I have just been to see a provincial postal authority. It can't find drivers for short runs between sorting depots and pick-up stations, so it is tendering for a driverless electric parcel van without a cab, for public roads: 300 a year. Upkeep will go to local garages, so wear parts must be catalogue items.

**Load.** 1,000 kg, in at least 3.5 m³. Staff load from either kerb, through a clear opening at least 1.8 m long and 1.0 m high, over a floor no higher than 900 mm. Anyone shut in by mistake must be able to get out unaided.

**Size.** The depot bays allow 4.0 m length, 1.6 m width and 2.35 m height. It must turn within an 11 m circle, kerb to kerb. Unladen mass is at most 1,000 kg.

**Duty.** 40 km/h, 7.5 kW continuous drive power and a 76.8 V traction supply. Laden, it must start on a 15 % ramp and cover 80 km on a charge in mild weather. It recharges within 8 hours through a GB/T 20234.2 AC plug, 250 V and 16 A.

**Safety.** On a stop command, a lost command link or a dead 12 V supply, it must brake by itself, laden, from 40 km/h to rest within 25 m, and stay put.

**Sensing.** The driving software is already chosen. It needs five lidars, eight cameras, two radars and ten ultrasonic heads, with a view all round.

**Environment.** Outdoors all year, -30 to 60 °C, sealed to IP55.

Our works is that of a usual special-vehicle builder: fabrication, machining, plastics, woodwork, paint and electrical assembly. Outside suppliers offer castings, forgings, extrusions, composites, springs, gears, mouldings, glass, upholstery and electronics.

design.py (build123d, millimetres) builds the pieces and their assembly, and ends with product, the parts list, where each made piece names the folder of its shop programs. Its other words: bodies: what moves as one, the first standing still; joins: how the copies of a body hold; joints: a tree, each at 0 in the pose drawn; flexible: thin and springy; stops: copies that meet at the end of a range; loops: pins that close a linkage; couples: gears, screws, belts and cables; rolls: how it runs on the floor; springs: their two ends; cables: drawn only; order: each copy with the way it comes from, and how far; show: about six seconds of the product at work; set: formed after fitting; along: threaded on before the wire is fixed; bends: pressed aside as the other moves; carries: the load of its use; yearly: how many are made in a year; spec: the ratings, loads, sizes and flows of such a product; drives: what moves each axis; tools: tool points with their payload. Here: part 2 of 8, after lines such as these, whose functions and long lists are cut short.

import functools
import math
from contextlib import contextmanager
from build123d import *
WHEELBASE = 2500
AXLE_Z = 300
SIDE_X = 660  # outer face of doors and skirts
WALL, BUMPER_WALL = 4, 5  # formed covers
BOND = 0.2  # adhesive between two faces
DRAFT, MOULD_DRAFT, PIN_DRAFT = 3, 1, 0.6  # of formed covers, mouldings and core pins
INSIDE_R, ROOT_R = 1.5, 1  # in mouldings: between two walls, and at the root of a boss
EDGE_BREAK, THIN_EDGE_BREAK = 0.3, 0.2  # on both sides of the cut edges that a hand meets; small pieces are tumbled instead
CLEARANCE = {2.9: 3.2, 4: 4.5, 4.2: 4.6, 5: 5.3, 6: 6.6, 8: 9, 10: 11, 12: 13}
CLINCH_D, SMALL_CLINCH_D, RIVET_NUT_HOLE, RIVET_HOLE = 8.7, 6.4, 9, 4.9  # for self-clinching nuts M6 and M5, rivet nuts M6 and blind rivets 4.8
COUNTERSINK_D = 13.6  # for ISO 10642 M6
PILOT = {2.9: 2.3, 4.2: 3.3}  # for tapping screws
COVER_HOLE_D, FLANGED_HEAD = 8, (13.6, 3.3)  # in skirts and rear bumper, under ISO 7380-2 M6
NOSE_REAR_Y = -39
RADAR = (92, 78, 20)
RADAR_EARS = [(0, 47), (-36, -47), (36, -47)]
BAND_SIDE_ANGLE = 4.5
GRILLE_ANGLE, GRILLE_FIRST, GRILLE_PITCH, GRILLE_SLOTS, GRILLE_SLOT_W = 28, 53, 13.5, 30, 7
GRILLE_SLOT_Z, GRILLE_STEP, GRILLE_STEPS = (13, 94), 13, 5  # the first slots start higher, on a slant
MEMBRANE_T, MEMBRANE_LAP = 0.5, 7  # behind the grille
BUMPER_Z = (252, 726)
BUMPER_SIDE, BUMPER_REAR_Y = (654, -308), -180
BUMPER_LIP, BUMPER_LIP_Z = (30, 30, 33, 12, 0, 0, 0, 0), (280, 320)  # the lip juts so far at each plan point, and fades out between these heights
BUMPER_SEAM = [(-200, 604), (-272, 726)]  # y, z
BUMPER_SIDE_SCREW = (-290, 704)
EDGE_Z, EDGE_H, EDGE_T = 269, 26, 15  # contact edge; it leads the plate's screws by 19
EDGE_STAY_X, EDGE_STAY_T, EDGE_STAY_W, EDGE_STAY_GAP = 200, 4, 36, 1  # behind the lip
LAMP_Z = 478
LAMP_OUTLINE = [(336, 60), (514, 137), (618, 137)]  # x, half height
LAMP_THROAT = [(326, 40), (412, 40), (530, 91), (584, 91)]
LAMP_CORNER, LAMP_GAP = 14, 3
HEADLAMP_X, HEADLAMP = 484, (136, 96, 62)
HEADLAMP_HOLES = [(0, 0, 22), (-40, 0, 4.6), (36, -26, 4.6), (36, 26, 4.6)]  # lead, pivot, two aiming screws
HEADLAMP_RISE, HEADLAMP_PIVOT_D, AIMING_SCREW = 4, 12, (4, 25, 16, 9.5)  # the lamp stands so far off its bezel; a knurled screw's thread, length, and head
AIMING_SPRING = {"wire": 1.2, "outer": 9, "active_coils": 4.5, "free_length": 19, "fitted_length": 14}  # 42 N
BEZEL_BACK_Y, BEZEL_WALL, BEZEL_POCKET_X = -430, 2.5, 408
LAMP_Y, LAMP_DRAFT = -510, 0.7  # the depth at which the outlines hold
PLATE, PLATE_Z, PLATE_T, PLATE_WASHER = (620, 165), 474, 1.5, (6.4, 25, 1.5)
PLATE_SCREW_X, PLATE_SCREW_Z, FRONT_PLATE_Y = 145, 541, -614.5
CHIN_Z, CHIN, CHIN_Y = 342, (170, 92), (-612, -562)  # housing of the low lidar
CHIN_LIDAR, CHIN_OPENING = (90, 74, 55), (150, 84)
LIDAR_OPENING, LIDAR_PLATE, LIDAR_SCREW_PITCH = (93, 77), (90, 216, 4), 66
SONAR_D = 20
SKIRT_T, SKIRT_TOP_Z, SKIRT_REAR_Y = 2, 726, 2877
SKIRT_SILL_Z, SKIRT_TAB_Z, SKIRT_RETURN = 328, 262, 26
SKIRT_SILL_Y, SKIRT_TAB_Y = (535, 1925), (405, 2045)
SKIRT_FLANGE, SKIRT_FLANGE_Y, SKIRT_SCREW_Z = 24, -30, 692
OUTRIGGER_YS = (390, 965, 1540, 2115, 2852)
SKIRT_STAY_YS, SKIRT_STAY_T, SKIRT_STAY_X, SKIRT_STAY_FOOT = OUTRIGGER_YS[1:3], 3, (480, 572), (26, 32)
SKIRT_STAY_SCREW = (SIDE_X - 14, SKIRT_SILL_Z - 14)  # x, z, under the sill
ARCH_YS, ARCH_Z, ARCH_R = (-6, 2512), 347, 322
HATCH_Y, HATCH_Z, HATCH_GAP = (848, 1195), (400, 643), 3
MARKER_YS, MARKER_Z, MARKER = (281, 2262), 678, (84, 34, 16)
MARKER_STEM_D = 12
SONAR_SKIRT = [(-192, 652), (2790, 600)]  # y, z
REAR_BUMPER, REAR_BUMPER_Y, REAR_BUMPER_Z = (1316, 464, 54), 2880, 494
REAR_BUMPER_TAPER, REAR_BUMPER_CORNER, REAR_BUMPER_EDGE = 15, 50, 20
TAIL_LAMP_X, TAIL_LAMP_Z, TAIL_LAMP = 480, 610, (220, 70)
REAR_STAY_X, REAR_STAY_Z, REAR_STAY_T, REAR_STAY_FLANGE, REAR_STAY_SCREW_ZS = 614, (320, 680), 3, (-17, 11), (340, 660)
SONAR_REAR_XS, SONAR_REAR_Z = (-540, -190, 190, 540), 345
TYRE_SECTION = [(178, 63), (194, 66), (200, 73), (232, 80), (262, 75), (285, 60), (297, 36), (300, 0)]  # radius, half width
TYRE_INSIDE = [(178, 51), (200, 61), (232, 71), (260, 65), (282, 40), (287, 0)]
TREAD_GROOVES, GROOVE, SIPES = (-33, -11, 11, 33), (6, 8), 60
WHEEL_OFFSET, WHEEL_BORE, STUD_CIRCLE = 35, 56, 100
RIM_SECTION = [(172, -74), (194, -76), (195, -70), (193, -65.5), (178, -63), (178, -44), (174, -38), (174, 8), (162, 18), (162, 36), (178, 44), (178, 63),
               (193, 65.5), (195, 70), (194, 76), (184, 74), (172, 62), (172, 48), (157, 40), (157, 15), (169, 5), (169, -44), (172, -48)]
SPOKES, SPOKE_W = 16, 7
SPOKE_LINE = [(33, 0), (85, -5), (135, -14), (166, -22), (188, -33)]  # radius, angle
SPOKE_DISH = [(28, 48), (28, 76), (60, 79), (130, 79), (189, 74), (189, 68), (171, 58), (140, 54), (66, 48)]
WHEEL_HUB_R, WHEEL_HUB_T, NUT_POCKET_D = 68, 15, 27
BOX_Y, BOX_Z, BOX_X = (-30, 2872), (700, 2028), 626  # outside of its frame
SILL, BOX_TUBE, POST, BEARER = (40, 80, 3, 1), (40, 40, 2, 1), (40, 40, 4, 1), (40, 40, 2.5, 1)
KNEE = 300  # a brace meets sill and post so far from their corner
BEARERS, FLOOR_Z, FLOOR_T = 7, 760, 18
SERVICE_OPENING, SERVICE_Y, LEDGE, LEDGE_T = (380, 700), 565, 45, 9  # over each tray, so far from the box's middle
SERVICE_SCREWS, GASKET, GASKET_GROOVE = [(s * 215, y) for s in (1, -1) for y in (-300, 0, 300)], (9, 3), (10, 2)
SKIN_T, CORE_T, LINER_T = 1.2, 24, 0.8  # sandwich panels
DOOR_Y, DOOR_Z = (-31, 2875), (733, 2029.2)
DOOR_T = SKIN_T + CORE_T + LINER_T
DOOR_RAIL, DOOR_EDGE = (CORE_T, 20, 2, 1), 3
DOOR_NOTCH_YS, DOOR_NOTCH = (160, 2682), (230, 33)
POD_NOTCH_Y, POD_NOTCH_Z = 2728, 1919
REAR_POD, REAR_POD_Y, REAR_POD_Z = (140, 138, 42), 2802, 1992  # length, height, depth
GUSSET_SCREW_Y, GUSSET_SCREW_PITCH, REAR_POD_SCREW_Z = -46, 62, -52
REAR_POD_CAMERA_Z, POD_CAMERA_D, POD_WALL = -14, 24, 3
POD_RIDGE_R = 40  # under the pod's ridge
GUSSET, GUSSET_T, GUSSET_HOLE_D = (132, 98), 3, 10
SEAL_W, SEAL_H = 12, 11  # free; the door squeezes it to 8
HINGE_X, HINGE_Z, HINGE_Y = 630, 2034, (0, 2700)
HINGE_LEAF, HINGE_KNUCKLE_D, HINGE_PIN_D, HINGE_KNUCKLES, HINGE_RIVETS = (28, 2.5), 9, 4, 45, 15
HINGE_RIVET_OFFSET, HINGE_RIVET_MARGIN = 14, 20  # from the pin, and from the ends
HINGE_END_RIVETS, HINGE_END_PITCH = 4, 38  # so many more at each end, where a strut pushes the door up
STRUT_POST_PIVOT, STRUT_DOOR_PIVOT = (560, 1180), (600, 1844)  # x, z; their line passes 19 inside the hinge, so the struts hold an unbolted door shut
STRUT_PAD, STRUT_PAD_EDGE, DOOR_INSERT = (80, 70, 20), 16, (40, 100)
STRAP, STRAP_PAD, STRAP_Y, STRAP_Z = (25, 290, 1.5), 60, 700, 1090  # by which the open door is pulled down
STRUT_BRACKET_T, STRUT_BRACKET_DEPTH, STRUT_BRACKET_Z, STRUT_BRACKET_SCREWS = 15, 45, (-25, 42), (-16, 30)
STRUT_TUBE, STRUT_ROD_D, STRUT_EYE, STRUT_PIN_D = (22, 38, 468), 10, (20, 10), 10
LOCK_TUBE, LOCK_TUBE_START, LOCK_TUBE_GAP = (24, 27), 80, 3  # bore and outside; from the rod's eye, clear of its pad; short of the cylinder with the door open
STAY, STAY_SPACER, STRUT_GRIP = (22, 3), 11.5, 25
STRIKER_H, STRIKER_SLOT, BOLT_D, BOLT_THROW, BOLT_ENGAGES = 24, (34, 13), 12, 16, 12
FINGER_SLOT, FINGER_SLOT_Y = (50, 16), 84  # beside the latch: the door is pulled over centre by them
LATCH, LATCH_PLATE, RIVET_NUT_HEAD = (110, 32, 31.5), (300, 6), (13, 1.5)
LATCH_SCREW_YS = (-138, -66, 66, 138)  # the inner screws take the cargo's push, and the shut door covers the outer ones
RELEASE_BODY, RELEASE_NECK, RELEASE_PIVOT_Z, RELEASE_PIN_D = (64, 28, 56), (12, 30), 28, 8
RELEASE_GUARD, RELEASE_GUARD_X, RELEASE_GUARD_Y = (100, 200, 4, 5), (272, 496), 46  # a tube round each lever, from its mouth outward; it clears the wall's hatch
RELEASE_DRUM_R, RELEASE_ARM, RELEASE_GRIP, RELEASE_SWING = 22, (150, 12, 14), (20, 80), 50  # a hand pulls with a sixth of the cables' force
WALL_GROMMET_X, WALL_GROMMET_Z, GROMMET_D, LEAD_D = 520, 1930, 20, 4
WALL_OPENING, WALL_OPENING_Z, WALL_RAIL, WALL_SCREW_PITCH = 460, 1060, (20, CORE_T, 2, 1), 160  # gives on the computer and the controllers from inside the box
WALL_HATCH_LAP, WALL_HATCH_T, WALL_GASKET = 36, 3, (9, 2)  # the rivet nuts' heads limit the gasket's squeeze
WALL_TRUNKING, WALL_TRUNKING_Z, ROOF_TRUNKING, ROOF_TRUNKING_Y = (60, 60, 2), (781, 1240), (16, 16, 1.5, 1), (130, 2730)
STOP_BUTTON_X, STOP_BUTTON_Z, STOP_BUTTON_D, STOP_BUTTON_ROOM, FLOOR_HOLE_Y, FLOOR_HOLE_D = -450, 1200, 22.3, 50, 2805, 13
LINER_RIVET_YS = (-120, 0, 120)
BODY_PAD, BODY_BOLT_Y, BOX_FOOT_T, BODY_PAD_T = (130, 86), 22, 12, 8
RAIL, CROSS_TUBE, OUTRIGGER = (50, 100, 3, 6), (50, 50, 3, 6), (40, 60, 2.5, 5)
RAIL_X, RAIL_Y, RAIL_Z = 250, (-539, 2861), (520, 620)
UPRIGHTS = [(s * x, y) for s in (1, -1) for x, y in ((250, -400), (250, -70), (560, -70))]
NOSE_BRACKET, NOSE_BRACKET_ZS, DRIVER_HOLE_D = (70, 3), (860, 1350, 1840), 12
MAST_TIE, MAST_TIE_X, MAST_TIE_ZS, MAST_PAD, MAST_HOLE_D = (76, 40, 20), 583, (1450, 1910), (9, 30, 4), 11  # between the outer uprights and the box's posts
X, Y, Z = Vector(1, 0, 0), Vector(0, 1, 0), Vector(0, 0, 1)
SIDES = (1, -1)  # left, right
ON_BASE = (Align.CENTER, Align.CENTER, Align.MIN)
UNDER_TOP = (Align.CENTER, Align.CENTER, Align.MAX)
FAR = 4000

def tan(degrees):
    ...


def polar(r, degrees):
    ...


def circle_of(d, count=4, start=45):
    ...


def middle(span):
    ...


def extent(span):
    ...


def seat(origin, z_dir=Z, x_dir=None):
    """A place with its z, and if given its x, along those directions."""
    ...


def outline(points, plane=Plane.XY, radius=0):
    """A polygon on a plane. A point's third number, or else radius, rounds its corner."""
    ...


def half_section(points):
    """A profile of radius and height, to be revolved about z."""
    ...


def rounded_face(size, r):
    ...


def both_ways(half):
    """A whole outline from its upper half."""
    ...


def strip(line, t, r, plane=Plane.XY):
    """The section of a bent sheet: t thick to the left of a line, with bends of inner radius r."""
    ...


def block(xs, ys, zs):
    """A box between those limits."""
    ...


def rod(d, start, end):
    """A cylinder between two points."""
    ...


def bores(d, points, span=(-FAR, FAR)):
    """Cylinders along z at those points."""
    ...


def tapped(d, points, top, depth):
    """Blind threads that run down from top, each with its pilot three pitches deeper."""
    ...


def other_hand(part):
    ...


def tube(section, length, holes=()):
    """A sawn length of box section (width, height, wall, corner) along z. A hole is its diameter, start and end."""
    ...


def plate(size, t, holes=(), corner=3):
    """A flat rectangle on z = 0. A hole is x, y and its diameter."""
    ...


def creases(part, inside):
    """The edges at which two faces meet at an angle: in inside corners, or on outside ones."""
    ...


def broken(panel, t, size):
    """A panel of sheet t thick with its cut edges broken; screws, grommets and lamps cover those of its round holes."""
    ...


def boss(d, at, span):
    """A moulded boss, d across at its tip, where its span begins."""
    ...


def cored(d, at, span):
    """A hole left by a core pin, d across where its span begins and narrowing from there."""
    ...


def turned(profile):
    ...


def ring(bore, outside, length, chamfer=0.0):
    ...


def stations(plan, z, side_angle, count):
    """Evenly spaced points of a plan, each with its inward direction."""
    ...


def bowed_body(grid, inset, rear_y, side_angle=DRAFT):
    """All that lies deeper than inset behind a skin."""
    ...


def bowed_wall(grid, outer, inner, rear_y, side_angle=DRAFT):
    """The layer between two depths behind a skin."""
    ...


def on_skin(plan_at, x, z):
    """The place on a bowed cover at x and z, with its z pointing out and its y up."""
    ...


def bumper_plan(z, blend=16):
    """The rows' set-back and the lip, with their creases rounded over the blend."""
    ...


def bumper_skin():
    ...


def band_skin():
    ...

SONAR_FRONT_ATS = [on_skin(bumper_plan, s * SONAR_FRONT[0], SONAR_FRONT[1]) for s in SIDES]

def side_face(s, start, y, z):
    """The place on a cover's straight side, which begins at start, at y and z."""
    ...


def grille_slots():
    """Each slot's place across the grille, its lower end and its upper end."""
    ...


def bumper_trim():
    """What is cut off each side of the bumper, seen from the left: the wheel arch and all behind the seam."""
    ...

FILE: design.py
@functools.cache
def make_left_grille_membrane():  # it lets air through the slots, and no water
    slots, lap = grille_slots(), MEMBRANE_LAP
    across = (slots[0][0] - GRILLE_SLOT_W / 2 - lap, slots[-1][0] + GRILLE_SLOT_W / 2 + lap)
    with BuildPart() as membrane:
        add(bowed_wall(band_skin(), WALL + BOND / 2, WALL + BOND / 2 + MEMBRANE_T, 0, BAND_SIDE_ANGLE))
        add(Rot(0, 0, GRILLE_ANGLE) * block(across, (-FAR, 0), (GRILLE_SLOT_Z[0] - lap, GRILLE_SLOT_Z[1] + lap)), mode=Mode.INTERSECT)
    return membrane.part


def make_right_grille_membrane():
    return other_hand(make_left_grille_membrane())


def make_corner_radar():
    w, h, t = RADAR
    with BuildPart() as radar:
        with BuildSketch():
            RectangleRounded(w, h, 3)
        extrude(amount=t)
        with BuildSketch():
            with Locations(*RADAR_EARS):
                RectangleRounded(17, 20, 4)
                Circle(CLEARANCE[4] / 2, mode=Mode.SUBTRACT)
        extrude(amount=4)
        add(block((-w / 2 - 28, -w / 2), (-25, 25), (1, t - 2)))  # plug
        add(block((-w / 2 - 28, -w / 2 - 14), (-5, 5), (t - 5, t - 2)), mode=Mode.SUBTRACT)
    return radar.part


# ================================================================ bumpers and lamps
def make_front_bumper():
    with BuildPart() as bumper:
        add(bowed_wall(bumper_skin(), 0, BUMPER_WALL, BUMPER_REAR_Y))
        add(block((-FAR, FAR), (-FAR, FAR), BUMPER_Z), mode=Mode.INTERSECT)
        extrude(bumper_trim(), amount=FAR, both=True, mode=Mode.SUBTRACT)
        opening = extrude(Plane.XZ * lamp_shape(LAMP_OUTLINE, LAMP_CORNER), amount=FAR, dir=-Y, mode=Mode.PRIVATE)
        add([opening, opening.mirror(Plane.YZ)], mode=Mode.SUBTRACT)
        with BuildSketch(Plane.XZ):
            with Locations((0, CHIN_Z)):
                RectangleRounded(*CHIN_OPENING, 6)
            with Locations(*[(s * PLATE_SCREW_X, PLATE_SCREW_Z) for s in SIDES]):
                Circle(CLEARANCE[8] / 2)
            with Locations((0, EDGE_Z)):  # for the contact edge's lead
                Circle(CLEARANCE[8] / 2)
        extrude(amount=FAR, mode=Mode.SUBTRACT)
        with Locations(*SONAR_FRONT_ATS):
            Cylinder(SONAR_D / 2, 30, mode=Mode.SUBTRACT)
        with Locations(*[side_face(s, BUMPER_SIDE, *BUMPER_SIDE_SCREW) for s in SIDES]):
            Cylinder(CLEARANCE[5] / 2, 30, mode=Mode.SUBTRACT)
    return bumper.part


def make_contact_edge():
    row = stations(bumper_plan(EDGE_Z), EDGE_Z, DRAFT, 36)
    profile = outline(both_ways([(BOND, EDGE_H / 2), (EDGE_T, EDGE_H / 2, 10)]))
    with BuildPart() as edge:
        loft([Plane(p, x_dir=-inward, z_dir=Z.cross(inward)) * profile for p, inward in row])
        add(block((-FAR, FAR), (ARCH_YS[0] - ARCH_R, 0), (0, FAR)), mode=Mode.SUBTRACT)
    return edge.part


def make_edge_stay():  # hangs under the front beam, and backs the lip; x runs rearward and y up
    toe = on_skin(bumper_plan, EDGE_STAY_X, EDGE_Z).position.Y + BUMPER_WALL + EDGE_STAY_GAP
    beam, top, low, half = RAIL_Y[0] - CROSS_TUBE[0] / 2, PLATE_SCREW_Z - CROSS_TUBE[1] / 2, EDGE_Z - EDGE_H / 2, EDGE_STAY_W / 2
    with BuildPart() as stay:
        extrude(outline([(beam - half, top), (beam + half, top), (beam + 2 * half, low, 15), (toe, low, 3), (toe, EDGE_Z + 4, 3), (beam - 4, BUMPER_LIP_Z[1], 20)]), amount=EDGE_STAY_T)
    return stay.part


def lamp_prism(shape, draft):
    """An outline seen from the front, run through the bumper's corner; with a positive draft it widens forward."""
    reach = 200
    with BuildPart() as prism:
        for way in (-1, 1):
            with BuildSketch(Plane.XZ.offset(way * reach - LAMP_Y)):
                add(shape)
                offset(amount=way * reach * tan(draft))
        loft()
    return prism.part


def lamp_shape(half, corner, grow=0.0):
    with BuildSketch() as sketch:
        add(outline([(x, LAMP_Z + z) for x, z in both_ways(half)], radius=corner))
        if grow:
            offset(amount=grow)
    return sketch.sketch


def lamp_pocket(grow):
    shape = lamp_shape([(BEZEL_POCKET_X, LAMP_THROAT[0][1]), *LAMP_THROAT[2:]], 5, grow)
    with BuildPart() as pocket:
        add(lamp_prism(shape, MOULD_DRAFT) & block((0, FAR), (-FAR, BEZEL_BACK_Y - BEZEL_WALL + grow), (0, FAR)))
        fillet(pocket.faces().sort_by(Axis.Y)[-1].edges(), INSIDE_R + grow)
    return pocket.part


def surround_outline():
    return lamp_prism(lamp_shape(LAMP_OUTLINE, LAMP_CORNER, -LAMP_GAP), LAMP_DRAFT) - lamp_prism(lamp_shape(LAMP_THROAT, 5), -LAMP_DRAFT)


def bezel_outline():
    return lamp_prism(lamp_shape(LAMP_OUTLINE, LAMP_CORNER, 10), LAMP_DRAFT)


def headlamp_holes():
    return [rod(d, (HEADLAMP_X + x, 0, LAMP_Z + z), (HEADLAMP_X + x, BEZEL_BACK_Y - BEZEL_WALL, LAMP_Z + z)) for x, z, d in HEADLAMP_HOLES]


@functools.cache
def make_left_lamp_surround():  # the daytime light's diffuser
    with BuildPart() as surround:
        add(surround_outline())
        add(bowed_wall(bumper_skin(), 0, BUMPER_WALL, BUMPER_REAR_Y), mode=Mode.INTERSECT)
    return surround.part


def make_right_lamp_surround():
    return other_hand(make_left_lamp_surround())


@functools.cache
def make_left_lamp_bezel():
    with BuildPart() as bezel:
        add(bezel_outline())
        add(bowed_wall(bumper_skin(), BUMPER_WALL + BOND, BUMPER_WALL + BOND + BEZEL_WALL, BUMPER_REAR_Y), mode=Mode.INTERSECT)
        add(lamp_pocket(BEZEL_WALL) & bowed_body(bumper_skin(), BUMPER_WALL + BOND + 1, BUMPER_REAR_Y))
        fillet(creases(bezel.part, inside=True), INSIDE_R)
        add(lamp_pocket(0), mode=Mode.SUBTRACT)
        add(headlamp_holes(), mode=Mode.SUBTRACT)
    return bezel.part


def make_right_lamp_bezel():
    return other_hand(make_left_lamp_bezel())


AIMING_SEAT = AIMING_SPRING["fitted_length"] - HEADLAMP_RISE


def make_headlamp():
    (w, h, depth), (pivot, *aimers) = HEADLAMP, [hole[:2] for hole in HEADLAMP_HOLES[1:]]
    with BuildPart() as lamp:
        extrude(outline(both_ways([(-w / 2, h / 2 - 10, 16), (w / 2, h / 2, 20)])), amount=depth)
        fillet(lamp.edges().group_by(Axis.Z)[-1], 6)
        with BuildSketch(Plane.XY.offset(depth)):  # reflector bowls for dipped and main beam
            with Locations((-w / 4 + 2, 0), (w / 4 - 4, 0)):
                RectangleRounded(w / 2 - 18, h - 42, 10)
        extrude(amount=-8, taper=25, mode=Mode.SUBTRACT)
        with Locations((w / 4 - 4, 0, depth - 20)):
            Sphere(19)
        with Locations(pivot):  # the boss that it rocks on
            Cone(HEADLAMP_PIVOT_D / 4, HEADLAMP_PIVOT_D / 2, HEADLAMP_RISE, align=UNDER_TOP)
        add(bores(PILOT[4.2], [pivot], (-HEADLAMP_RISE, 10)), mode=Mode.SUBTRACT)
        add(bores(AIMING_SPRING["outer"] + 1, aimers, (0, AIMING_SEAT)) + bores(AIMING_SCREW[0], aimers, (AIMING_SEAT, AIMING_SEAT + 14)), mode=Mode.SUBTRACT)
    return lamp.part


def make_aiming_spring():
    return ring(AIMING_SPRING["outer"] - 2 * AIMING_SPRING["wire"], AIMING_SPRING["outer"], AIMING_SPRING["fitted_length"])


def make_aiming_screw():  # DIN 464; turned together, a pair aims its lamp sideways, and against each other up or down
    d, length, head_d, head_h = AIMING_SCREW
    return turned([(0, -length), (d / 2, -length), (d / 2, 0), (d, 0), (d, head_h - 3.5), (head_d / 2, head_h - 3.5), (head_d / 2, head_h), (0, head_h)])


def make_chin_housing():  # from its face inward
    w, h = CHIN
    depth = extent(CHIN_Y)
    with BuildPart() as housing:
        with BuildSketch(Plane.XZ.offset(-CHIN_Y[0])):
            with Locations((0, CHIN_Z)):
                RectangleRounded(w - 22, h - 8, 6)
        with BuildSketch(Plane.XZ.offset(-CHIN_Y[0] - 26)):
            with Locations((0, CHIN_Z)):
                RectangleRounded(w + 10, h + 4, 8)
        loft()
        add(bowed_body(bumper_skin(), -BOND, BUMPER_REAR_Y), mode=Mode.SUBTRACT)
        with BuildSketch(Plane.XZ.offset(-CHIN_Y[0] - 1)):
            with Locations((0, CHIN_Z)):
                RectangleRounded(LIDAR_OPENING[0] + 5, LIDAR_OPENING[1] + 5, 7)
        extrude(amount=1 - depth)
        with BuildSketch(Plane.XZ):
            with Locations((0, CHIN_Z)):
                RectangleRounded(*LIDAR_OPENING, 5)
        extrude(amount=FAR, mode=Mode.SUBTRACT)
    return housing.part


LIDAR_SCREWS = [(s * LIDAR_SCREW_PITCH / 2, 0) for s in SIDES]


def make_flash_lidar():
    w, h, depth = CHIN_LIDAR
    with BuildPart() as lidar:
        with BuildSketch():
            RectangleRounded(w, h, 4)
        extrude(amount=-depth)
        chamfer(lidar.edges().group_by(Axis.Z)[-1], 1)
        with Locations((0, 0, -depth)):
            Cylinder(8, 14, align=UNDER_TOP)  # socket
        add(bores(4, LIDAR_SCREWS, (-depth, 9 - depth)), mode=Mode.SUBTRACT)
    return lidar.part


def make_lidar_plate():  # hangs under a bumper beam
    w, h, t = LIDAR_PLATE
    y = CHIN_Z - PLATE_SCREW_Z + (CROSS_TUBE[1] + h) / 2
    return plate((w, h), t, [(0, y, 20), *[(x, y, CLEARANCE[4]) for x, _ in LIDAR_SCREWS]])


def make_number_plate(edge_break=EDGE_BREAK):
    holes = [(s * PLATE_SCREW_X, PLATE_SCREW_Z - PLATE_Z, CLEARANCE[6]) for s in SIDES]
    return broken(plate(PLATE, PLATE_T, holes, corner=10), PLATE_T, edge_break)


def make_ultrasonic_sensor():
    r = SONAR_D / 2
    return turned([(0, -24), (r - 1, -24), (r, -23), (r, 0.3), (r + 2.5, 0.3), (r + 2, 1.5), (r - 2, 1.5), (r - 2, 1), (0, 1)])


def rear_bumper_body(inset, sink=0.0):
    w, h, depth = REAR_BUMPER
    grow = sink * tan(REAR_BUMPER_TAPER) - inset * math.hypot(1, tan(REAR_BUMPER_TAPER))
    with BuildPart() as body:
        with BuildSketch(Plane.XY.offset(-sink)):
            RectangleRounded(w + 2 * grow, h + 2 * grow, REAR_BUMPER_CORNER + grow)
        extrude(amount=depth - inset + sink, taper=REAR_BUMPER_TAPER)
        fillet(body.edges().group_by(Axis.Z)[-1], REAR_BUMPER_EDGE - inset)
    return body.part


def rear_bumper_openings():
    with BuildSketch() as sketch:
        with Locations(*[(s * TAIL_LAMP_X, TAIL_LAMP_Z - REAR_BUMPER_Z) for s in SIDES]):
            RectangleRounded(*TAIL_LAMP, 12)
        with Locations((0, CHIN_Z - REAR_BUMPER_Z)):
            RectangleRounded(*LIDAR_OPENING, 5)
        with Locations(*[(x, SONAR_REAR_Z - REAR_BUMPER_Z) for x in SONAR_REAR_XS]):
            Circle(SONAR_D / 2)
        with Locations(*[(s * PLATE_SCREW_X, PLATE_SCREW_Z - REAR_BUMPER_Z) for s in SIDES]):
            Circle(CLEARANCE[8] / 2)
        with Locations(*[(s * REAR_STAY_X, z - REAR_BUMPER_Z) for s in SIDES for z in REAR_STAY_SCREW_ZS]):
            Circle(COVER_HOLE_D / 2)
    return sketch.sketch


def make_rear_bumper():
    with BuildPart() as bumper:
        add(rear_bumper_body(0))
        add(rear_bumper_body(WALL, 1), mode=Mode.SUBTRACT)
        extrude(rear_bumper_openings(), amount=FAR, mode=Mode.SUBTRACT)
    return bumper.part


def make_rear_bumper_stay(edge_break=EDGE_BREAK):  # from between its screws, with z toward the bumper and y up
    (inner, outer), reach = REAR_STAY_FLANGE, REAR_BUMPER_Y + REAR_BUMPER[2] - WALL - OUTRIGGER_YS[-1] - OUTRIGGER[0] / 2
    with BuildPart() as stay:
        extrude(strip([(outer, 0), (inner, 0), (inner, -reach)], REAR_STAY_T, REAR_STAY_T, Plane.XZ), amount=extent(REAR_STAY_Z) / 2, both=True)
        add(bores(CLINCH_D, [(0, z - middle(REAR_STAY_Z)) for z in REAR_STAY_SCREW_ZS]), mode=Mode.SUBTRACT)
    return broken(stay.part, REAR_STAY_T, edge_break)


def make_tail_lamp():
    w, h = TAIL_LAMP
    with BuildPart() as lamp:
        with BuildSketch():
            RectangleRounded(w + 14, h + 14, 19)
        extrude(amount=8)
        fillet(lamp.edges().group_by(Axis.Z)[-1], 5)
        with BuildSketch():
            RectangleRounded(w - 1, h - 1, 12)
        extrude(amount=-26)
    return lamp.part


# ================================================================ skirts
SKIRT_STAY_SCREW_AT = seat((SKIRT_STAY_SCREW[0], 0, SKIRT_STAY_SCREW[1]), (1, 0, -1), Y)


def skirt(hatch):
    """The left skirt, from its outer face."""
    (y0, z0), (y1, z1) = BUMPER_SEAM
    lean = (y1 - y0) / (z1 - z0)
    t, top, sill = SKIRT_T, SKIRT_TOP_Z, SKIRT_SILL_Z
    relief = 4
    with BuildPart() as panel:
        with BuildSketch(Plane.YZ):
            add(outline([(y0 - 20 * lean, z0 - 20), (y1 - 8 * lean, top - 8), (NOSE_REAR_Y, top - 8), (SKIRT_REAR_Y, top - 8), (SKIRT_REAR_Y, SKIRT_TAB_Z, 6),
                         (SKIRT_TAB_Y[1], SKIRT_TAB_Z, 30), (SKIRT_SILL_Y[1] + relief, sill + 6), (SKIRT_SILL_Y[0] - relief, sill + 6), (SKIRT_TAB_Y[0], SKIRT_TAB_Z, 30), (0, SKIRT_TAB_Z)]))
            add(outline([(y1 - 8 * lean, top - 8), (y1, top), (SKIRT_FLANGE_Y - relief, top), (SKIRT_FLANGE_Y - relief, top - 8)]))
            with Locations(*[(y, ARCH_Z) for y in ARCH_YS]):
                Circle(ARCH_R, mode=Mode.SUBTRACT)
                Rectangle(2 * ARCH_R, ARCH_Z, align=(Align.CENTER, Align.MAX), mode=Mode.SUBTRACT)
            for d, points in ((COVER_HOLE_D, [(y, SKIRT_SCREW_Z) for y in OUTRIGGER_YS]), (SONAR_D, SONAR_SKIRT), (MARKER_STEM_D, [(y, MARKER_Z) for y in MARKER_YS])):
                with Locations(*points):
                    Circle(d / 2, mode=Mode.SUBTRACT)
            if hatch:
                with Locations((middle(HATCH_Y), middle(HATCH_Z))):
                    RectangleRounded(extent(HATCH_Y), extent(HATCH_Z), 8, mode=Mode.SUBTRACT)
        extrude(amount=-t)
        extrude(strip([(0, top - 8), (0, top), (-SKIRT_FLANGE, top)], t, t, Plane.XZ.offset(-SKIRT_FLANGE_Y)), amount=SKIRT_FLANGE_Y - SKIRT_REAR_Y)
        extrude(strip([(-SKIRT_RETURN, sill - SKIRT_RETURN), (0, sill), (0, sill + 6)], t, t, Plane.XZ.offset(-SKIRT_SILL_Y[0])), amount=-extent(SKIRT_SILL_Y))
        with Locations(*[Pos(-SIDE_X, y, 0) * SKIRT_STAY_SCREW_AT for y in SKIRT_STAY_YS]):
            Cylinder(COVER_HOLE_D / 2, 3 * t, mode=Mode.SUBTRACT)
    return panel.part


def make_left_skirt(edge_break=EDGE_BREAK):
    return broken(skirt(hatch=True), SKIRT_T, edge_break)


def make_right_skirt(edge_break=EDGE_BREAK):
    return other_hand(broken(skirt(hatch=False), SKIRT_T, edge_break))


def make_skirt_stay(edge_break=EDGE_BREAK):  # from an outrigger's side, round the charge box, to the skirt's sill
    (inner, outer), (width, length), t, side = SKIRT_STAY_X, SKIRT_STAY_FOOT, SKIRT_STAY_T, OUTRIGGER[0] / 2
    foot, top = SKIRT_STAY_SCREW_AT * Pos(0, 0, -SKIRT_T), RAIL_Z[1] + OUTRIGGER[1] - 10
    (x0, _, z0), (x1, _, z1), (x2, _, z2), (x3, _, z3) = ((foot * Pos(0, k * width / 2, z)).position for k, z in ((-1, -16), (-1, 1), (1, 1), (1, -16)))
    knee = z3 + x3 - outer
    with BuildPart() as stay:
        extrude(strip([(length - side - t, 0), (-side - t, 0), (-side - t, -FAR)], t, t, Plane(foot * Plane.XZ.location)), amount=FAR, both=True)
        shape = [(x0, z0, 20), (x1, z1), (x2, z2), (outer, knee, 20), (outer, top, 4), (inner, top, 4), (outer - 45, knee - 35, 30)]
        extrude(outline(shape, Plane.XZ), amount=FAR, both=True, mode=Mode.INTERSECT)
        with Locations(foot):
            Cylinder(CLINCH_D / 2, 3 * t, mode=Mode.SUBTRACT)
    return broken(stay.part, t, edge_break)


def make_charge_hatch(edge_break=EDGE_BREAK):
    size = (extent(HATCH_Y) - 2 * HATCH_GAP, extent(HATCH_Z) - 2 * HATCH_GAP)
    return broken(plate(size, SKIRT_T, corner=8 - HATCH_GAP), SKIRT_T, edge_break)


def make_side_marker():
    w, h, t = MARKER
    with BuildPart() as marker:
        with BuildSketch():
            RectangleRounded(w, h, 9)
        extrude(amount=t, taper=12)
        fillet(marker.edges().group_by(Axis.Z)[-1], 4)
        Cylinder(MARKER_STEM_D / 2 - BOND, 14, align=UNDER_TOP)
    return marker.part


# ================================================================ wheels
def make_tyre():
    with BuildPart() as tyre:
        with BuildSketch(Plane.XZ):
            with BuildLine():
                outside = [(r, w) for r, w in TYRE_SECTION] + [(r, -w) for r, w in TYRE_SECTION[-2::-1]]
                inside = [(r, w) for r, w in TYRE_INSIDE] + [(r, -w) for r, w in TYRE_INSIDE[-2::-1]]
                Polyline(inside[0], *outside[:3])
                Spline(*outside[2:-2])
                Polyline(*outside[-3:], inside[-1])
                Polyline(*inside)
            make_face()
            with Locations(*[(AXLE_Z, w) for w in TREAD_GROOVES]):
                Rectangle(2 * GROOVE[1], GROOVE[0], mode=Mode.SUBTRACT)
        revolve(axis=Axis.Z)
        with Locations(*[(0, 0, s * 60) for s in SIDES]):  # shoulder sipes
            with PolarLocations(AXLE_Z - 6, SIPES):
                Box(24, 2, 34, mode=Mode.SUBTRACT)
    return tyre.part


def make_alloy_wheel():
    with BuildPart() as wheel:
        with BuildSketch(Plane.XY.offset(WHEEL_OFFSET)):
            with BuildLine(mode=Mode.PRIVATE):
                lead = Spline(*[polar(r, a + math.degrees(SPOKE_W / 2 / r)) for r, a in SPOKE_LINE[:-1]], polar(SPOKE_LINE[-1][0], SPOKE_LINE[-1][1] + 11))
                trail = Spline(*[polar(r, a - math.degrees(SPOKE_W / 2 / r)) for r, a in SPOKE_LINE])
            blade = Face(Wire([lead, Edge.make_line(lead @ 1, trail @ 1), trail, Edge.make_line(trail @ 0, lead @ 0)]))
            with PolarLocations(0, SPOKES):
                add(blade)
        extrude(amount=60, dir=Z)
        revolve(half_section(SPOKE_DISH), Axis.Z, mode=Mode.INTERSECT)
        revolve(half_section(RIM_SECTION), Axis.Z)
        bore, face = WHEEL_BORE / 2 + 0.05, WHEEL_OFFSET + WHEEL_HUB_T
        revolve(half_section([(bore, WHEEL_OFFSET), (WHEEL_HUB_R, WHEEL_OFFSET), (WHEEL_HUB_R, face), (36, face), (36, 77), (bore, 77)]), Axis.Z)
        add(bores(NUT_POCKET_D, circle_of(STUD_CIRCLE), (face, 90)), mode=Mode.SUBTRACT)
        add(bores(CLEARANCE[12], circle_of(STUD_CIRCLE)), mode=Mode.SUBTRACT)
    return wheel.part


# ================================================================ cargo box
BOX_INNER_X = BOX_X - BOX_TUBE[0]
TUBE_X = BOX_X - BOX_TUBE[0] / 2
POST_YS = (BOX_Y[0] + BOX_TUBE[1] / 2, BOX_Y[1] - BOX_TUBE[1] / 2)
POST_Z = (BOX_Z[0] + SILL[1], BOX_Z[1] - BOX_TUBE[1])
WALL_Z = (FLOOR_Z + FLOOR_T, POST_Z[1])
CEILING_Z = BOX_Z[1] - CORE_T - LINER_T
DOOR_INNER_X = SIDE_X - DOOR_T
LATCH_Z = DOOR_Z[0] + DOOR_NOTCH[1] - 2 - LATCH[1] / 2
BOLT_X = DOOR_INNER_X + LINER_T + CORE_T / 2
HINGE_RIVET_SPAN = (HINGE_Y[0] + HINGE_RIVET_MARGIN, HINGE_Y[1] - HINGE_RIVET_MARGIN)
HINGE_RIVET_YS = sorted([HINGE_RIVET_SPAN[0] + extent(HINGE_RIVET_SPAN) * k / (HINGE_RIVETS - 1) for k in range(HINGE_RIVETS)]
                        + [y + way * HINGE_END_PITCH * (k + 1) for y, way in zip(HINGE_RIVET_SPAN, SIDES) for k in range(HINGE_END_RIVETS)])
LINER_YS = (0, WHEELBASE)
LINER_RIVETS = [y + offset for y in LINER_YS for offset in LINER_RIVET_YS if y + offset > BOX_Y[0]]
STRUT_YS = [y + way * (POST[1] / 2 + STRUT_PAD[2]) for y, way in zip(POST_YS, SIDES)]
BRACKET_YS = [y - way * STRUT_BRACKET_T / 2 for y, way in zip(STRUT_YS, SIDES)]
INSERT_Z = STRUT_DOOR_PIVOT[1] + middle(STRUT_BRACKET_SCREWS)

def sill_holes():
    """Holes for rivets and rivet nuts, in a sill that runs along z from the front with x pointing outward and y down."""
    w, h = SILL[:2]
    latch = [(RIVET_NUT_HOLE, (w / 2 - 5, BOX_Z[0] + h / 2 - LATCH_Z, z), (w / 2 + 1, BOX_Z[0] + h / 2 - LATCH_Z, z)) for y in DOOR_NOTCH_YS for offset in LATCH_SCREW_YS for z in [y + offset - BOX_Y[0]]]
    liner = [(RIVET_HOLE, (0, h / 2 - 5, y - BOX_Y[0]), (0, h / 2 + 1, y - BOX_Y[0])) for y in LINER_RIVETS]
    return latch + liner


def make_left_sill():
    return tube(SILL, extent(BOX_Y), sill_holes())


def make_right_sill():
    return other_hand(make_left_sill())


def cant_rail_holes():
    x, top = HINGE_X - HINGE_RIVET_OFFSET - TUBE_X, -BOX_TUBE[1] / 2
    return [(RIVET_HOLE, (x, top + 5, y - BOX_Y[0]), (x, top - 1, y - BOX_Y[0])) for y in HINGE_RIVET_YS]


def make_left_cant_rail():
    return tube(BOX_TUBE, extent(BOX_Y), cant_rail_holes())


def make_right_cant_rail():
    return other_hand(make_left_cant_rail())


def make_corner_post():
    return tube(POST, extent(POST_Z))


def make_front_corner_post():
    return tube(POST, extent(POST_Z), [(MAST_HOLE_D, (0, -POST[1], z - POST_Z[0]), (0, POST[1], z - POST_Z[0])) for z in MAST_TIE_ZS])


KNEE_LENGTH = round(KNEE * math.sqrt(2), 2)


def make_knee_brace():  # mitred at both ends; it takes the cargo's push off the posts' feet, and a lashing strap goes round it
    w = BOX_TUBE[0]
    with BuildPart() as brace:
        add(Pos(0, 0, -w) * tube(BOX_TUBE, KNEE_LENGTH + 2 * w))
        extrude(outline([(-w, w), (w, -w), (w, KNEE_LENGTH + w), (-w, KNEE_LENGTH - w)], Plane.XZ), amount=w, both=True, mode=Mode.INTERSECT)
    return brace.part


def make_roof_bow():
    return tube(BOX_TUBE, 2 * BOX_INNER_X)


def make_floor_bearer():
    return tube(BEARER, 2 * BOX_INNER_X)


SERVICE_AT = Pos(0, SERVICE_Y - extent(BOX_Y) / 4)  # in a floor panel
GASKET_LINE = 10  # from the opening's edge to the middle of the gasket


def service_outline(grow):
    return rounded_face([v + 2 * grow for v in SERVICE_OPENING], 20 + grow)


def gasket_ring(width):
    return service_outline(GASKET_LINE + width / 2) - service_outline(GASKET_LINE - width / 2)


def make_floor_panel():  # the rear one; the front one is the same, turned round
    with BuildPart() as panel:
        add(plate((2 * BOX_INNER_X - 2, extent(BOX_Y) / 2 - 1), FLOOR_T, [(s * STOP_BUTTON_X, FLOOR_HOLE_Y - BOX_Y[0] - extent(BOX_Y) * 3 / 4, FLOOR_HOLE_D) for s in SIDES], corner=4))
        for shape, floor in ((service_outline(0), 0), (service_outline(LEDGE), LEDGE_T), (gasket_ring(GASKET_GROOVE[0]), LEDGE_T - GASKET_GROOVE[1])):
            extrude(SERVICE_AT * Pos(0, 0, floor) * shape, amount=FLOOR_T, dir=Z, mode=Mode.SUBTRACT)
        add([SERVICE_AT * hole for hole in bores(8, SERVICE_SCREWS)], mode=Mode.SUBTRACT)
    return panel.part


def make_service_hatch():
    with BuildPart() as hatch:
        extrude(service_outline(-1), amount=LEDGE_T, dir=Z)
        extrude(Pos(0, 0, LEDGE_T) * service_outline(LEDGE - 1), amount=FLOOR_T - LEDGE_T, dir=Z)
        with Locations(*[(x, y, FLOOR_T) for x, y in SERVICE_SCREWS]):
            CounterSinkHole(CLEARANCE[6] / 2, COUNTERSINK_D / 2, counter_sink_angle=90)
    return hatch.part


def make_service_gasket():
    with BuildPart() as gasket:
        extrude(gasket_ring(GASKET[0]), amount=GASKET[1], dir=Z)
    return gasket.part


def make_release_body():  # on the floor; two Bowden cables leave its neck, and the slot's ends stop the lever
    (neck, length), (reach, wide, high), pivot = RELEASE_NECK, RELEASE_ARM, Plane.XZ.shift_origin((0, 0, RELEASE_PIVOT_Z))
    swept = [(0, -high / 2), (-reach, -high / 2), polar(reach, 180 - RELEASE_SWING), polar(high / 2, 90 - RELEASE_SWING)]
    swept[2] = (swept[2][0] + swept[3][0], swept[2][1] + swept[3][1])
    with BuildPart() as body:
        Box(*RELEASE_BODY, align=ON_BASE)
        fillet(body.edges().filter_by(Axis.Z), 4)
        with BuildSketch(pivot):
            Circle(RELEASE_DRUM_R + 2)
            add(outline(swept))
            Circle(RELEASE_PIN_D / 2, mode=Mode.SUBTRACT)
        extrude(amount=wide / 2 + 0.2, both=True, mode=Mode.SUBTRACT)
        Cylinder(neck / 2, length, align=UNDER_TOP)
    return body.part


def make_release_lever():  # about its pin; the wires wind on its drum, and the latches' springs draw it back
    (reach, wide, high), (grip_d, grip_length) = RELEASE_ARM, RELEASE_GRIP
    with BuildPart() as lever:
        with BuildSketch(Plane.XZ):
            Circle(RELEASE_DRUM_R)
            Rectangle(reach, high, align=(Align.MAX, Align.CENTER))
            Circle(RELEASE_PIN_D / 2 + 0.1, mode=Mode.SUBTRACT)
        extrude(amount=wide / 2, both=True)
        add(rod(grip_d, (-reach - 20, 0, 0), (grip_length - reach - 20, 0, 0)))
    return lever.part


RELEASE_Y = 2 * middle(BOX_Y) - FLOOR_HOLE_Y  # the front floor panel is the rear one turned round


def make_left_release_guard():  # from its mouth, where a hand reaches in; the release's neck clamps it to the floor
    (_, high, wall, _), (mouth, end) = RELEASE_GUARD, RELEASE_GUARD_X
    across_tube, along = RELEASE_Y - RELEASE_GUARD_Y, -STOP_BUTTON_X - mouth
    with BuildPart() as guard:
        add(tube(RELEASE_GUARD, end - mouth, [(FLOOR_HOLE_D, (across_tube, -high / 2 - 1, along), (across_tube, wall + 1 - high / 2, along))]))
        chamfer(guard.edges().group_by(Axis.Z)[0], EDGE_BREAK)
    return guard.part


def make_right_release_guard():
    return other_hand(make_left_release_guard())


def make_wall_trunking():  # over the stop button and its lead, open toward the wall
    (w, depth, t), high = WALL_TRUNKING, extent(WALL_TRUNKING_Z)
    with BuildPart() as trunking:
        add(block((-w / 2, w / 2), (-depth, 0), (0, high)))
        add(block((t - w / 2, w / 2 - t), (t - depth, 0), (0, high - t)), mode=Mode.SUBTRACT)
    return trunking.part


def make_roof_trunking():
    return tube(ROOF_TRUNKING, extent(ROOF_TRUNKING_Y))


def make_box_foot():
    return plate(BODY_PAD, BOX_FOOT_T, [(0, BODY_BOLT_Y, CLEARANCE[12])], corner=5)


def make_strut_pad():
    return plate(STRUT_PAD[:2], STRUT_PAD[2], [(STRUT_PAD_EDGE - STRUT_PAD[0] / 2, 0, 8)], corner=0)


def make_pod_gusset():
    y, z = POST_YS[1] - BOX_TUBE[1] / 2 - GUSSET[0] / 2, POST_Z[1] - GUSSET[1] / 2
    holes = [(REAR_POD_Y - y + GUSSET_SCREW_Y + k * GUSSET_SCREW_PITCH, REAR_POD_Z + REAR_POD_SCREW_Z - z, CLEARANCE[4.2]) for k in (0, 1)]
    return plate(GUSSET, GUSSET_T, [*holes, (REAR_POD_Y - y, REAR_POD_Z + REAR_POD_CAMERA_Z - z, GUSSET_HOLE_D)], corner=1)


def make_roof_skin(edge_break=EDGE_BREAK):
    holes = [(s * (HINGE_X - HINGE_RIVET_OFFSET), y - middle(BOX_Y), RIVET_HOLE) for s in SIDES for y in HINGE_RIVET_YS]
    return broken(plate((2 * BOX_X, extent(BOX_Y)), SKIN_T, holes), SKIN_T, edge_break)


ROOF_PANEL = (2 * BOX_INNER_X - 2, extent(BOX_Y) - 2 * BOX_TUBE[1] - 2)
WALL_PANEL = (2 * BOX_INNER_X - 2, extent(WALL_Z) - 2)
WALL_SKIN = (2 * DOOR_INNER_X - 4, BOX_Z[1] - DOOR_Z[0])


def make_roof_core():
    return plate(ROOF_PANEL, CORE_T, corner=0)


def make_roof_liner():
    return plate(ROOF_PANEL, LINER_T)


ACCESS_HOLES = [(x, z) for x, _ in UPRIGHTS if abs(x) > RAIL_X for z in NOSE_BRACKET_ZS]  # behind the nose's screws


def grommet_holes(middle_z):
    return [(x, z - middle_z, GROMMET_D) for x, z in [(s * WALL_GROMMET_X, WALL_GROMMET_Z) for s in SIDES] + ACCESS_HOLES]


WALL_RAIL_LENGTH = WALL_OPENING + WALL_RAIL[0]  # along its middle
WALL_SCREWS = [xy for k in (-1, 0, 1) for s in SIDES for xy in ((k * WALL_SCREW_PITCH, s * WALL_RAIL_LENGTH / 2), (s * WALL_RAIL_LENGTH / 2, k * WALL_SCREW_PITCH))]


def with_opening(layer, middle_z, size=WALL_OPENING, screws=()):
    """A layer of the front wall, less the opening for its hatch."""
    with BuildPart() as panel:
        add(layer)
        with BuildSketch():
            with Locations((0, WALL_OPENING_Z - middle_z)):
                RectangleRounded(size, size, 1)
        extrude(amount=CORE_T, mode=Mode.SUBTRACT)
        for x, y in screws:
            add(bores(RIVET_NUT_HOLE, [(x, y + WALL_OPENING_Z - middle_z)]), mode=Mode.SUBTRACT)
    return panel.part


def make_wall_rail():  # four of them, mitred, frame the opening between skin and liner
    w, length = WALL_RAIL[0], WALL_RAIL_LENGTH
    holes = [(RIVET_NUT_HOLE, (0, CORE_T / 2 - 5, z), (0, CORE_T / 2 + 1, z)) for k in (-1, 0, 1) for z in [w + length / 2 + k * WALL_SCREW_PITCH]]
    with BuildPart() as rail:
        add(Pos(0, 0, -w) * tube(WALL_RAIL, length + 2 * w, holes))
        extrude(outline([(-w, w), (w, -w), (w, length + w), (-w, length - w)], Plane.XZ), amount=w, both=True, mode=Mode.INTERSECT)
    return rail.part


def make_wall_hatch(edge_break=EDGE_BREAK):
    holes = [(x, y, COVER_HOLE_D) for x, y in WALL_SCREWS]
    return broken(plate([WALL_OPENING + 2 * WALL_HATCH_LAP] * 2, WALL_HATCH_T, holes, corner=20), WALL_HATCH_T, edge_break)


def make_wall_gasket():
    (width, t), inside = WALL_GASKET, WALL_OPENING + 2 * WALL_RAIL[0] + 4
    with BuildPart() as gasket:
        extrude(rounded_face([inside + 2 * width] * 2, 10 + width) - rounded_face([inside] * 2, 10), amount=t, dir=Z)
    return gasket.part


def make_front_wall_skin():
    middle_z = BOX_Z[1] - WALL_SKIN[1] / 2
    return with_opening(plate(WALL_SKIN, SKIN_T, grommet_holes(middle_z) + [(s * TUBE_X, z - middle_z, MAST_HOLE_D) for s in SIDES for z in MAST_TIE_ZS]), middle_z)


def make_front_wall_core():
    return with_opening(plate(WALL_PANEL, CORE_T, grommet_holes(middle(WALL_Z)), corner=0), middle(WALL_Z), WALL_OPENING + 2 * WALL_RAIL[0] + 2)


def make_front_wall_liner():
    return with_opening(plate(WALL_PANEL, LINER_T, grommet_holes(middle(WALL_Z))), middle(WALL_Z), screws=WALL_SCREWS)


def make_rear_wall_skin(edge_break=EDGE_BREAK):
    hole = (-STOP_BUTTON_X, STOP_BUTTON_Z - BOX_Z[1] + WALL_SKIN[1] / 2, STOP_BUTTON_D)
    return broken(plate(WALL_SKIN, SKIN_T, [hole]), SKIN_T, edge_break)


def make_rear_wall_core():
    return plate(WALL_PANEL, CORE_T, [(-STOP_BUTTON_X, STOP_BUTTON_Z - middle(WALL_Z), STOP_BUTTON_ROOM)], corner=0)


def make_rear_wall_liner():
    return plate(WALL_PANEL, LINER_T, [(-STOP_BUTTON_X, STOP_BUTTON_Z - middle(WALL_Z), STOP_BUTTON_ROOM)])


def grommet(hole, wall, bore=LEAD_D):
    r = hole / 2
    return turned([(bore / 2, -wall - 2), (1.2 * r, -wall - 2), (1.2 * r, -wall), (r, -wall), (r, 0), (1.4 * r, 0), (1.3 * r, 2), (bore / 2, 2)])


def make_wall_plug():
    return grommet(GROMMET_D, DOOR_T, 0)


def make_floor_grommet():
    return grommet(FLOOR_HOLE_D, FLOOR_T)


def make_floor_plug():  # in the rear panel's spare hole
    return grommet(FLOOR_HOLE_D, FLOOR_T, 0)


def make_wall_grommet():
    return grommet(GROMMET_D, DOOR_T)


def make_gusset_grommet():
    return grommet(GUSSET_HOLE_D, GUSSET_T)


def make_stop_button():
    with BuildPart() as button:
        revolve(half_section([(0, -14), (11, -14), (11, 0), (14.75, 0), (14.75, 11), (9, 11), (9, 20), (20, 20), (20, 37, 8), (0, 39)]), Axis.Z)
        add(block((-7.5, 7.5), (-7.5, 7.5), (-47, -14)))  # contact block
    return button.part


def make_stop_button_nut():
    return ring(22, 29, 6, chamfer=0.5)


# ---------------------------------------------------------------- doors, from their outer face
def door_outline(top, inset, notch_top, rail=0):
    (front, rear), bottom, half = (DOOR_Y[0] + inset, DOOR_Y[1] - inset), DOOR_Z[0], DOOR_NOTCH[0] / 2
    (a, b), (c, d) = ((y - half, y + half) for y in DOOR_NOTCH_YS)
    lower = [(front, bottom), (a, bottom), (a, notch_top), (b, notch_top), (b, bottom + rail), (c, bottom + rail), (c, notch_top), (d, notch_top), (d, bottom), (rear, bottom)]
    return [*lower, (rear, POD_NOTCH_Z), (POD_NOTCH_Y, POD_NOTCH_Z), (POD_NOTCH_Y, top), (front, top)]


@functools.cache
def make_left_door_skin(edge_break=EDGE_BREAK):
    t, (front, rear), (bottom, top) = SKIN_T, DOOR_Y, DOOR_Z
    with BuildPart() as skin:
        extrude(outline(door_outline(top, DOOR_EDGE, bottom + DOOR_NOTCH[1]), Plane.YZ), amount=-t)
        extrude(strip([(-DOOR_T, front), (0, front), (0, front + DOOR_EDGE)], t, t, Plane.XY.offset(bottom)), amount=top - bottom)
        extrude(strip([(0, rear - DOOR_EDGE), (0, rear), (-DOOR_T, rear)], t, t, Plane.XY.offset(bottom)), amount=POD_NOTCH_Z - bottom)
    return broken(skin.part, t, edge_break)


def make_right_door_skin(edge_break=EDGE_BREAK):
    return other_hand(make_left_door_skin(edge_break))


def make_door_top_rail():
    start, top = DOOR_Y[0] + DOOR_EDGE, -DOOR_RAIL[1] / 2
    return tube(DOOR_RAIL, POD_NOTCH_Y - start, [(RIVET_HOLE, (0, top + 5, y - start), (0, top - 1, y - start)) for y in HINGE_RIVET_YS])


def make_door_bottom_rail():
    return tube(DOOR_RAIL, extent(DOOR_NOTCH_YS) - DOOR_NOTCH[0])


def make_door_core():
    rail = DOOR_RAIL[1] + 1
    with BuildPart() as core:
        extrude(outline(door_outline(DOOR_Z[1] - rail, DOOR_EDGE, DOOR_Z[0] + DOOR_NOTCH[1] + STRIKER_H, rail)), amount=CORE_T)
        with Locations(*[(y, INSERT_Z) for y in BRACKET_YS]):
            Box(DOOR_INSERT[0] + 1, DOOR_INSERT[1] + 1, CORE_T, align=ON_BASE, mode=Mode.SUBTRACT)
    return core.part


def make_door_liner(edge_break=THIN_EDGE_BREAK):
    with BuildPart() as liner:
        extrude(outline(door_outline(DOOR_Z[1] - 2, 2, DOOR_Z[0] + DOOR_NOTCH[1])), amount=LINER_T)
        add(bores(CLEARANCE[8], [(y, STRUT_DOOR_PIVOT[1] + z) for y in BRACKET_YS for z in STRUT_BRACKET_SCREWS]), mode=Mode.SUBTRACT)
    return broken(liner.part, LINER_T, edge_break)


def make_door_insert():  # bonded between skin and liner
    with BuildPart() as insert:
        Box(*DOOR_INSERT, CORE_T, align=ON_BASE)
        add(tapped(6, [(0, s * extent(STRUT_BRACKET_SCREWS) / 2) for s in SIDES], CORE_T, 16), mode=Mode.SUBTRACT)
    return insert.part


def make_door_striker():
    with BuildPart() as striker:
        Box(CORE_T, STRIKER_H, DOOR_NOTCH[0] - 1)
        with BuildSketch(Plane.XZ):
            SlotOverall(*STRIKER_SLOT, rotation=90)
            with Locations(*[(0, s * FINGER_SLOT_Y) for s in SIDES]):
                SlotOverall(*FINGER_SLOT, rotation=90)
        extrude(amount=STRIKER_H, both=True, mode=Mode.SUBTRACT)
    return striker.part


def make_pull_strap():  # from its pad, with z into the box and y up
    width, length, t = STRAP
    with BuildPart() as strap:
        add(plate((STRAP_PAD, STRAP_PAD), t, corner=8))
        add(block((-width / 2, width / 2), (-length, 10), (t, 2 * t)))
    return strap.part


def make_door_seal():
    (front, rear), low, high = (BOX_Y[0] + 4, BOX_Y[1] - 4), POST_Z[0] - SEAL_W, BOX_Z[1] - 18
    step_y, step_z = POD_NOTCH_Y - 4, POD_NOTCH_Z - 4
    with BuildPart() as seal:
        with BuildSketch():
            add(outline([(front, low), (rear, low), (rear, step_z), (step_y, step_z), (step_y, high), (front, high)]))
            w = SEAL_W
            add(outline([(front + w, low + w), (rear - w, low + w), (rear - w, step_z - w), (step_y - w, step_z - w), (step_y - w, high - w), (front + w, high - w)]), mode=Mode.SUBTRACT)
        extrude(amount=SEAL_H)
    return seal.part


def hinge_leaf(way):
    """One leaf of a continuous hinge that lies along z, with y up; the fixed leaf carries the pin."""
    (width, t), length = HINGE_LEAF, extent(HINGE_Y)
    pitch, drop = length / HINGE_KNUCKLES, HINGE_Z - DOOR_Z[1]
    reach = BOLT_X - HINGE_X if way > 0 else HINGE_RIVET_OFFSET
    with BuildPart() as leaf:
        add(block((way * (HINGE_KNUCKLE_D / 2 + 0.5), way * width), (-drop, t - drop), (-length / 2, length / 2)))
        for k in range(way > 0, HINGE_KNUCKLES, 2):
            span = (k * pitch - length / 2 + 0.2, (k + 1) * pitch - length / 2 - 0.2)
            add([*bores(HINGE_KNUCKLE_D, [(0, 0)], span), block((way * 2, way * HINGE_KNUCKLE_D), (0.8 - drop, t - drop), span)])
        Cylinder(HINGE_PIN_D / 2 + 0.05 * (way > 0), length - 1, mode=Mode.SUBTRACT if way > 0 else Mode.ADD)
        for y in HINGE_RIVET_YS:
            add(rod(RIVET_HOLE, (way * reach, -9, y - middle(HINGE_Y)), (way * reach, 0, y - middle(HINGE_Y))), mode=Mode.SUBTRACT)
    return leaf.part


def make_hinge_roof_leaf():
    return hinge_leaf(-1)


def make_hinge_door_leaf():
    return hinge_leaf(1)


def make_strut_bracket():  # about its pin, with x toward the door and y up
    reach, half = DOOR_INNER_X - STRUT_DOOR_PIVOT[0], STRUT_BRACKET_T / 2
    with BuildPart() as bracket:
        add(block((reach - STRUT_BRACKET_DEPTH, reach), STRUT_BRACKET_Z, (-half, half)))
        add(bores(8, [(0, 0)]) + [rod(CLEARANCE[6], (-FAR, y, 0), (FAR, y, 0)) for y in STRUT_BRACKET_SCREWS], mode=Mode.SUBTRACT)
    return bracket.part


STRUT_SHUT = math.dist(STRUT_POST_PIVOT, STRUT_DOOR_PIVOT)
STRUT_OPEN = math.dist(STRUT_POST_PIVOT, (HINGE_X + HINGE_Z - STRUT_DOOR_PIVOT[1], HINGE_Z + STRUT_DOOR_PIVOT[0] - HINGE_X))


def strut_eye(z, way):
    d, t = STRUT_EYE
    with BuildPart() as eye:
        with BuildSketch(Plane.XZ):
            with Locations((0, z + way * 6)):
                SlotCenterToCenter(12, d, rotation=90)
            with Locations((0, z)):
                Circle(STRUT_PIN_D / 2 + 0.05, mode=Mode.SUBTRACT)
        extrude(amount=t / 2, both=True)
    return eye.part


def make_gas_strut_tube():  # from its eye
    (d, start, end), bore = STRUT_TUBE, STRUT_ROD_D / 2 + 0.05
    with BuildPart() as cylinder:
        stop = start + 29 + STRUT_OPEN - STRUT_SHUT
        revolve(half_section([(0, 16), (4.5, 16), (4.5, start), (d / 2, start, 2), (d / 2, end, 2), (bore, end), (bore, stop), (9.5, stop), (9.5, start + 4), (0, start + 4)]), Axis.Z)
        add(strut_eye(0, 1))
    return cylinder.part


def make_gas_strut_rod():  # from the tube's eye with the door shut
    low, r = STRUT_TUBE[1] + 14, STRUT_ROD_D / 2
    with BuildPart() as piston:
        revolve(half_section([(0, low), (9.45, low), (9.45, low + 10), (r, low + 10), (r, STRUT_SHUT - 30), (4.5, STRUT_SHUT - 30), (4.5, STRUT_SHUT - 16), (0, STRUT_SHUT - 16)]), Axis.Z)
        add(strut_eye(STRUT_SHUT, -1))
    return piston.part


def make_locking_strut_rod():
    """Its tube springs aside behind the cylinder's end when the door is open, and props it without gas; a thumb presses it back in line."""
    (bore, outside), foot, length = LOCK_TUBE, STRUT_SHUT - LOCK_TUBE_START, STRUT_OPEN - STRUT_TUBE[2] - LOCK_TUBE_GAP - LOCK_TUBE_START
    with BuildPart() as piston:
        add(make_gas_strut_rod())
        add(bores(outside, [(0, 0)], (foot - 6, foot)))
        add(Pos(0, 0, foot - length) * ring(bore, outside, length - 3))
    return piston.part


def make_door_stay():  # its slot ends the door's swing
    (width, t), play = STAY, 0.3
    with BuildPart() as stay:
        with BuildSketch():
            SlotCenterPoint((STRUT_OPEN / 2 + 1, 0), (STRUT_OPEN + 2, 0), width)
            Circle((STRUT_PIN_D + play) / 2, mode=Mode.SUBTRACT)
            SlotCenterPoint(((STRUT_OPEN + STRUT_SHUT) / 2 - 2, 0), (STRUT_OPEN - play / 2, 0), STRUT_PIN_D + play, mode=Mode.SUBTRACT)
        extrude(amount=t)
    return stay.part


def make_stay_spacer():
    return ring(STRUT_PIN_D + 0.2, 18, STAY_SPACER)


def make_strut_pin():  # ISO 7379 shoulder screw
    grip = STRUT_GRIP
    with BuildPart() as pin:
        revolve(half_section([(0, -13), (4, -13), (4, 0), (STRUT_PIN_D / 2, 0), (STRUT_PIN_D / 2, grip), (8, grip), (8, grip + 7), (0, grip + 7)]), Axis.Z)
        with BuildSketch(Plane.XY.offset(grip + 7)):
            RegularPolygon(2.5, 6, major_radius=False)
        extrude(amount=-3, mode=Mode.SUBTRACT)
    return pin.part


def make_door_latch():  # z points out from the sill, y up
    long, high, deep = LATCH
    x, screws = BOLT_X - BOX_X, [(y, 0) for y in LATCH_SCREW_YS]
    with BuildPart() as latch:
        add(plate((LATCH_PLATE[0], high), LATCH_PLATE[1]))
        with Locations(*[(*at, LATCH_PLATE[1]) for at in screws]):
            CounterSinkHole(CLEARANCE[6] / 2, COUNTERSINK_D / 2, counter_sink_angle=90)
        add(bores(RIVET_NUT_HEAD[0] + 1, screws, (0, RIVET_NUT_HEAD[1])), mode=Mode.SUBTRACT)  # so that it lies flat on the sill
        Box(long, high, deep, align=ON_BASE)
        add([rod(BOLT_D + 0.1, (0, 0, x), (0, high, x)), rod(BOLT_D + 4, (0, -14, x), (0, BOLT_THROW - 10, x))], mode=Mode.SUBTRACT)
    return latch.part


def make_latch_bolt():  # from its tip; the closing door rides over the ramp on its +x side
    collar, r = BOLT_THROW - 10 - LATCH[1] / 2 - 2 - BOLT_ENGAGES, BOLT_D / 2
    with BuildPart() as bolt:
        revolve(half_section([(0, collar - 4), (r + 1.9, collar - 4), (r + 1.9, collar), (r, collar), (r, 0), (0, 0)]), Axis.Z)
        extrude(outline([(1 - r, 0), (r, -BOLT_ENGAGES - 1), (r + 1, -BOLT_ENGAGES - 1), (r + 1, 0)], Plane.XZ), amount=BOLT_D, both=True, mode=Mode.SUBTRACT)
    return bolt.part


def rear_pod_body(inset, ridge_r=0):
    long, high, deep = REAR_POD
    x, y, z = long / 2 - inset, high / 2 - inset, deep - inset
    with BuildPart() as body:
        extrude(outline([(-y, 0), (y, 0), (y - 2, z - 4, 24 - inset), (0, z - 0.1, ridge_r), (2 - y, z - 6, 5 - inset)], Plane.YZ), amount=long, both=True)
        extrude(outline([(-x, 0), (x, 0), (x - 4, z, 14 - inset), (4 - x, z, 14 - inset)], Plane.XZ), amount=high, both=True, mode=Mode.INTERSECT)
    return body.part


def make_rear_pod():  # z points out from the box, y up
    deep, camera = REAR_POD[2], (0, REAR_POD_CAMERA_Z)
    screws = [(s * (GUSSET_SCREW_Y + k * GUSSET_SCREW_PITCH), REAR_POD_SCREW_Z) for s in SIDES for k in (0, 1)]
    with BuildPart() as pod:
        add(rear_pod_body(0))
        add(rear_pod_body(POD_WALL, POD_RIDGE_R), mode=Mode.SUBTRACT)
        fillet(creases(pod.part, inside=True), INSIDE_R)
        add([boss(7.5, at, (0, deep - 6)) for at in screws] + [boss(POD_CAMERA_D + 4, camera, (deep - 20, deep - 2.7))])
        fillet(creases(pod.part, inside=True), ROOT_R)
        add([cored(PILOT[4.2] + 0.1, at, (0, deep - 9)) for at in screws] + [cored(POD_CAMERA_D + 0.7, camera, (deep - 20, deep))], mode=Mode.SUBTRACT)
    return pod.part
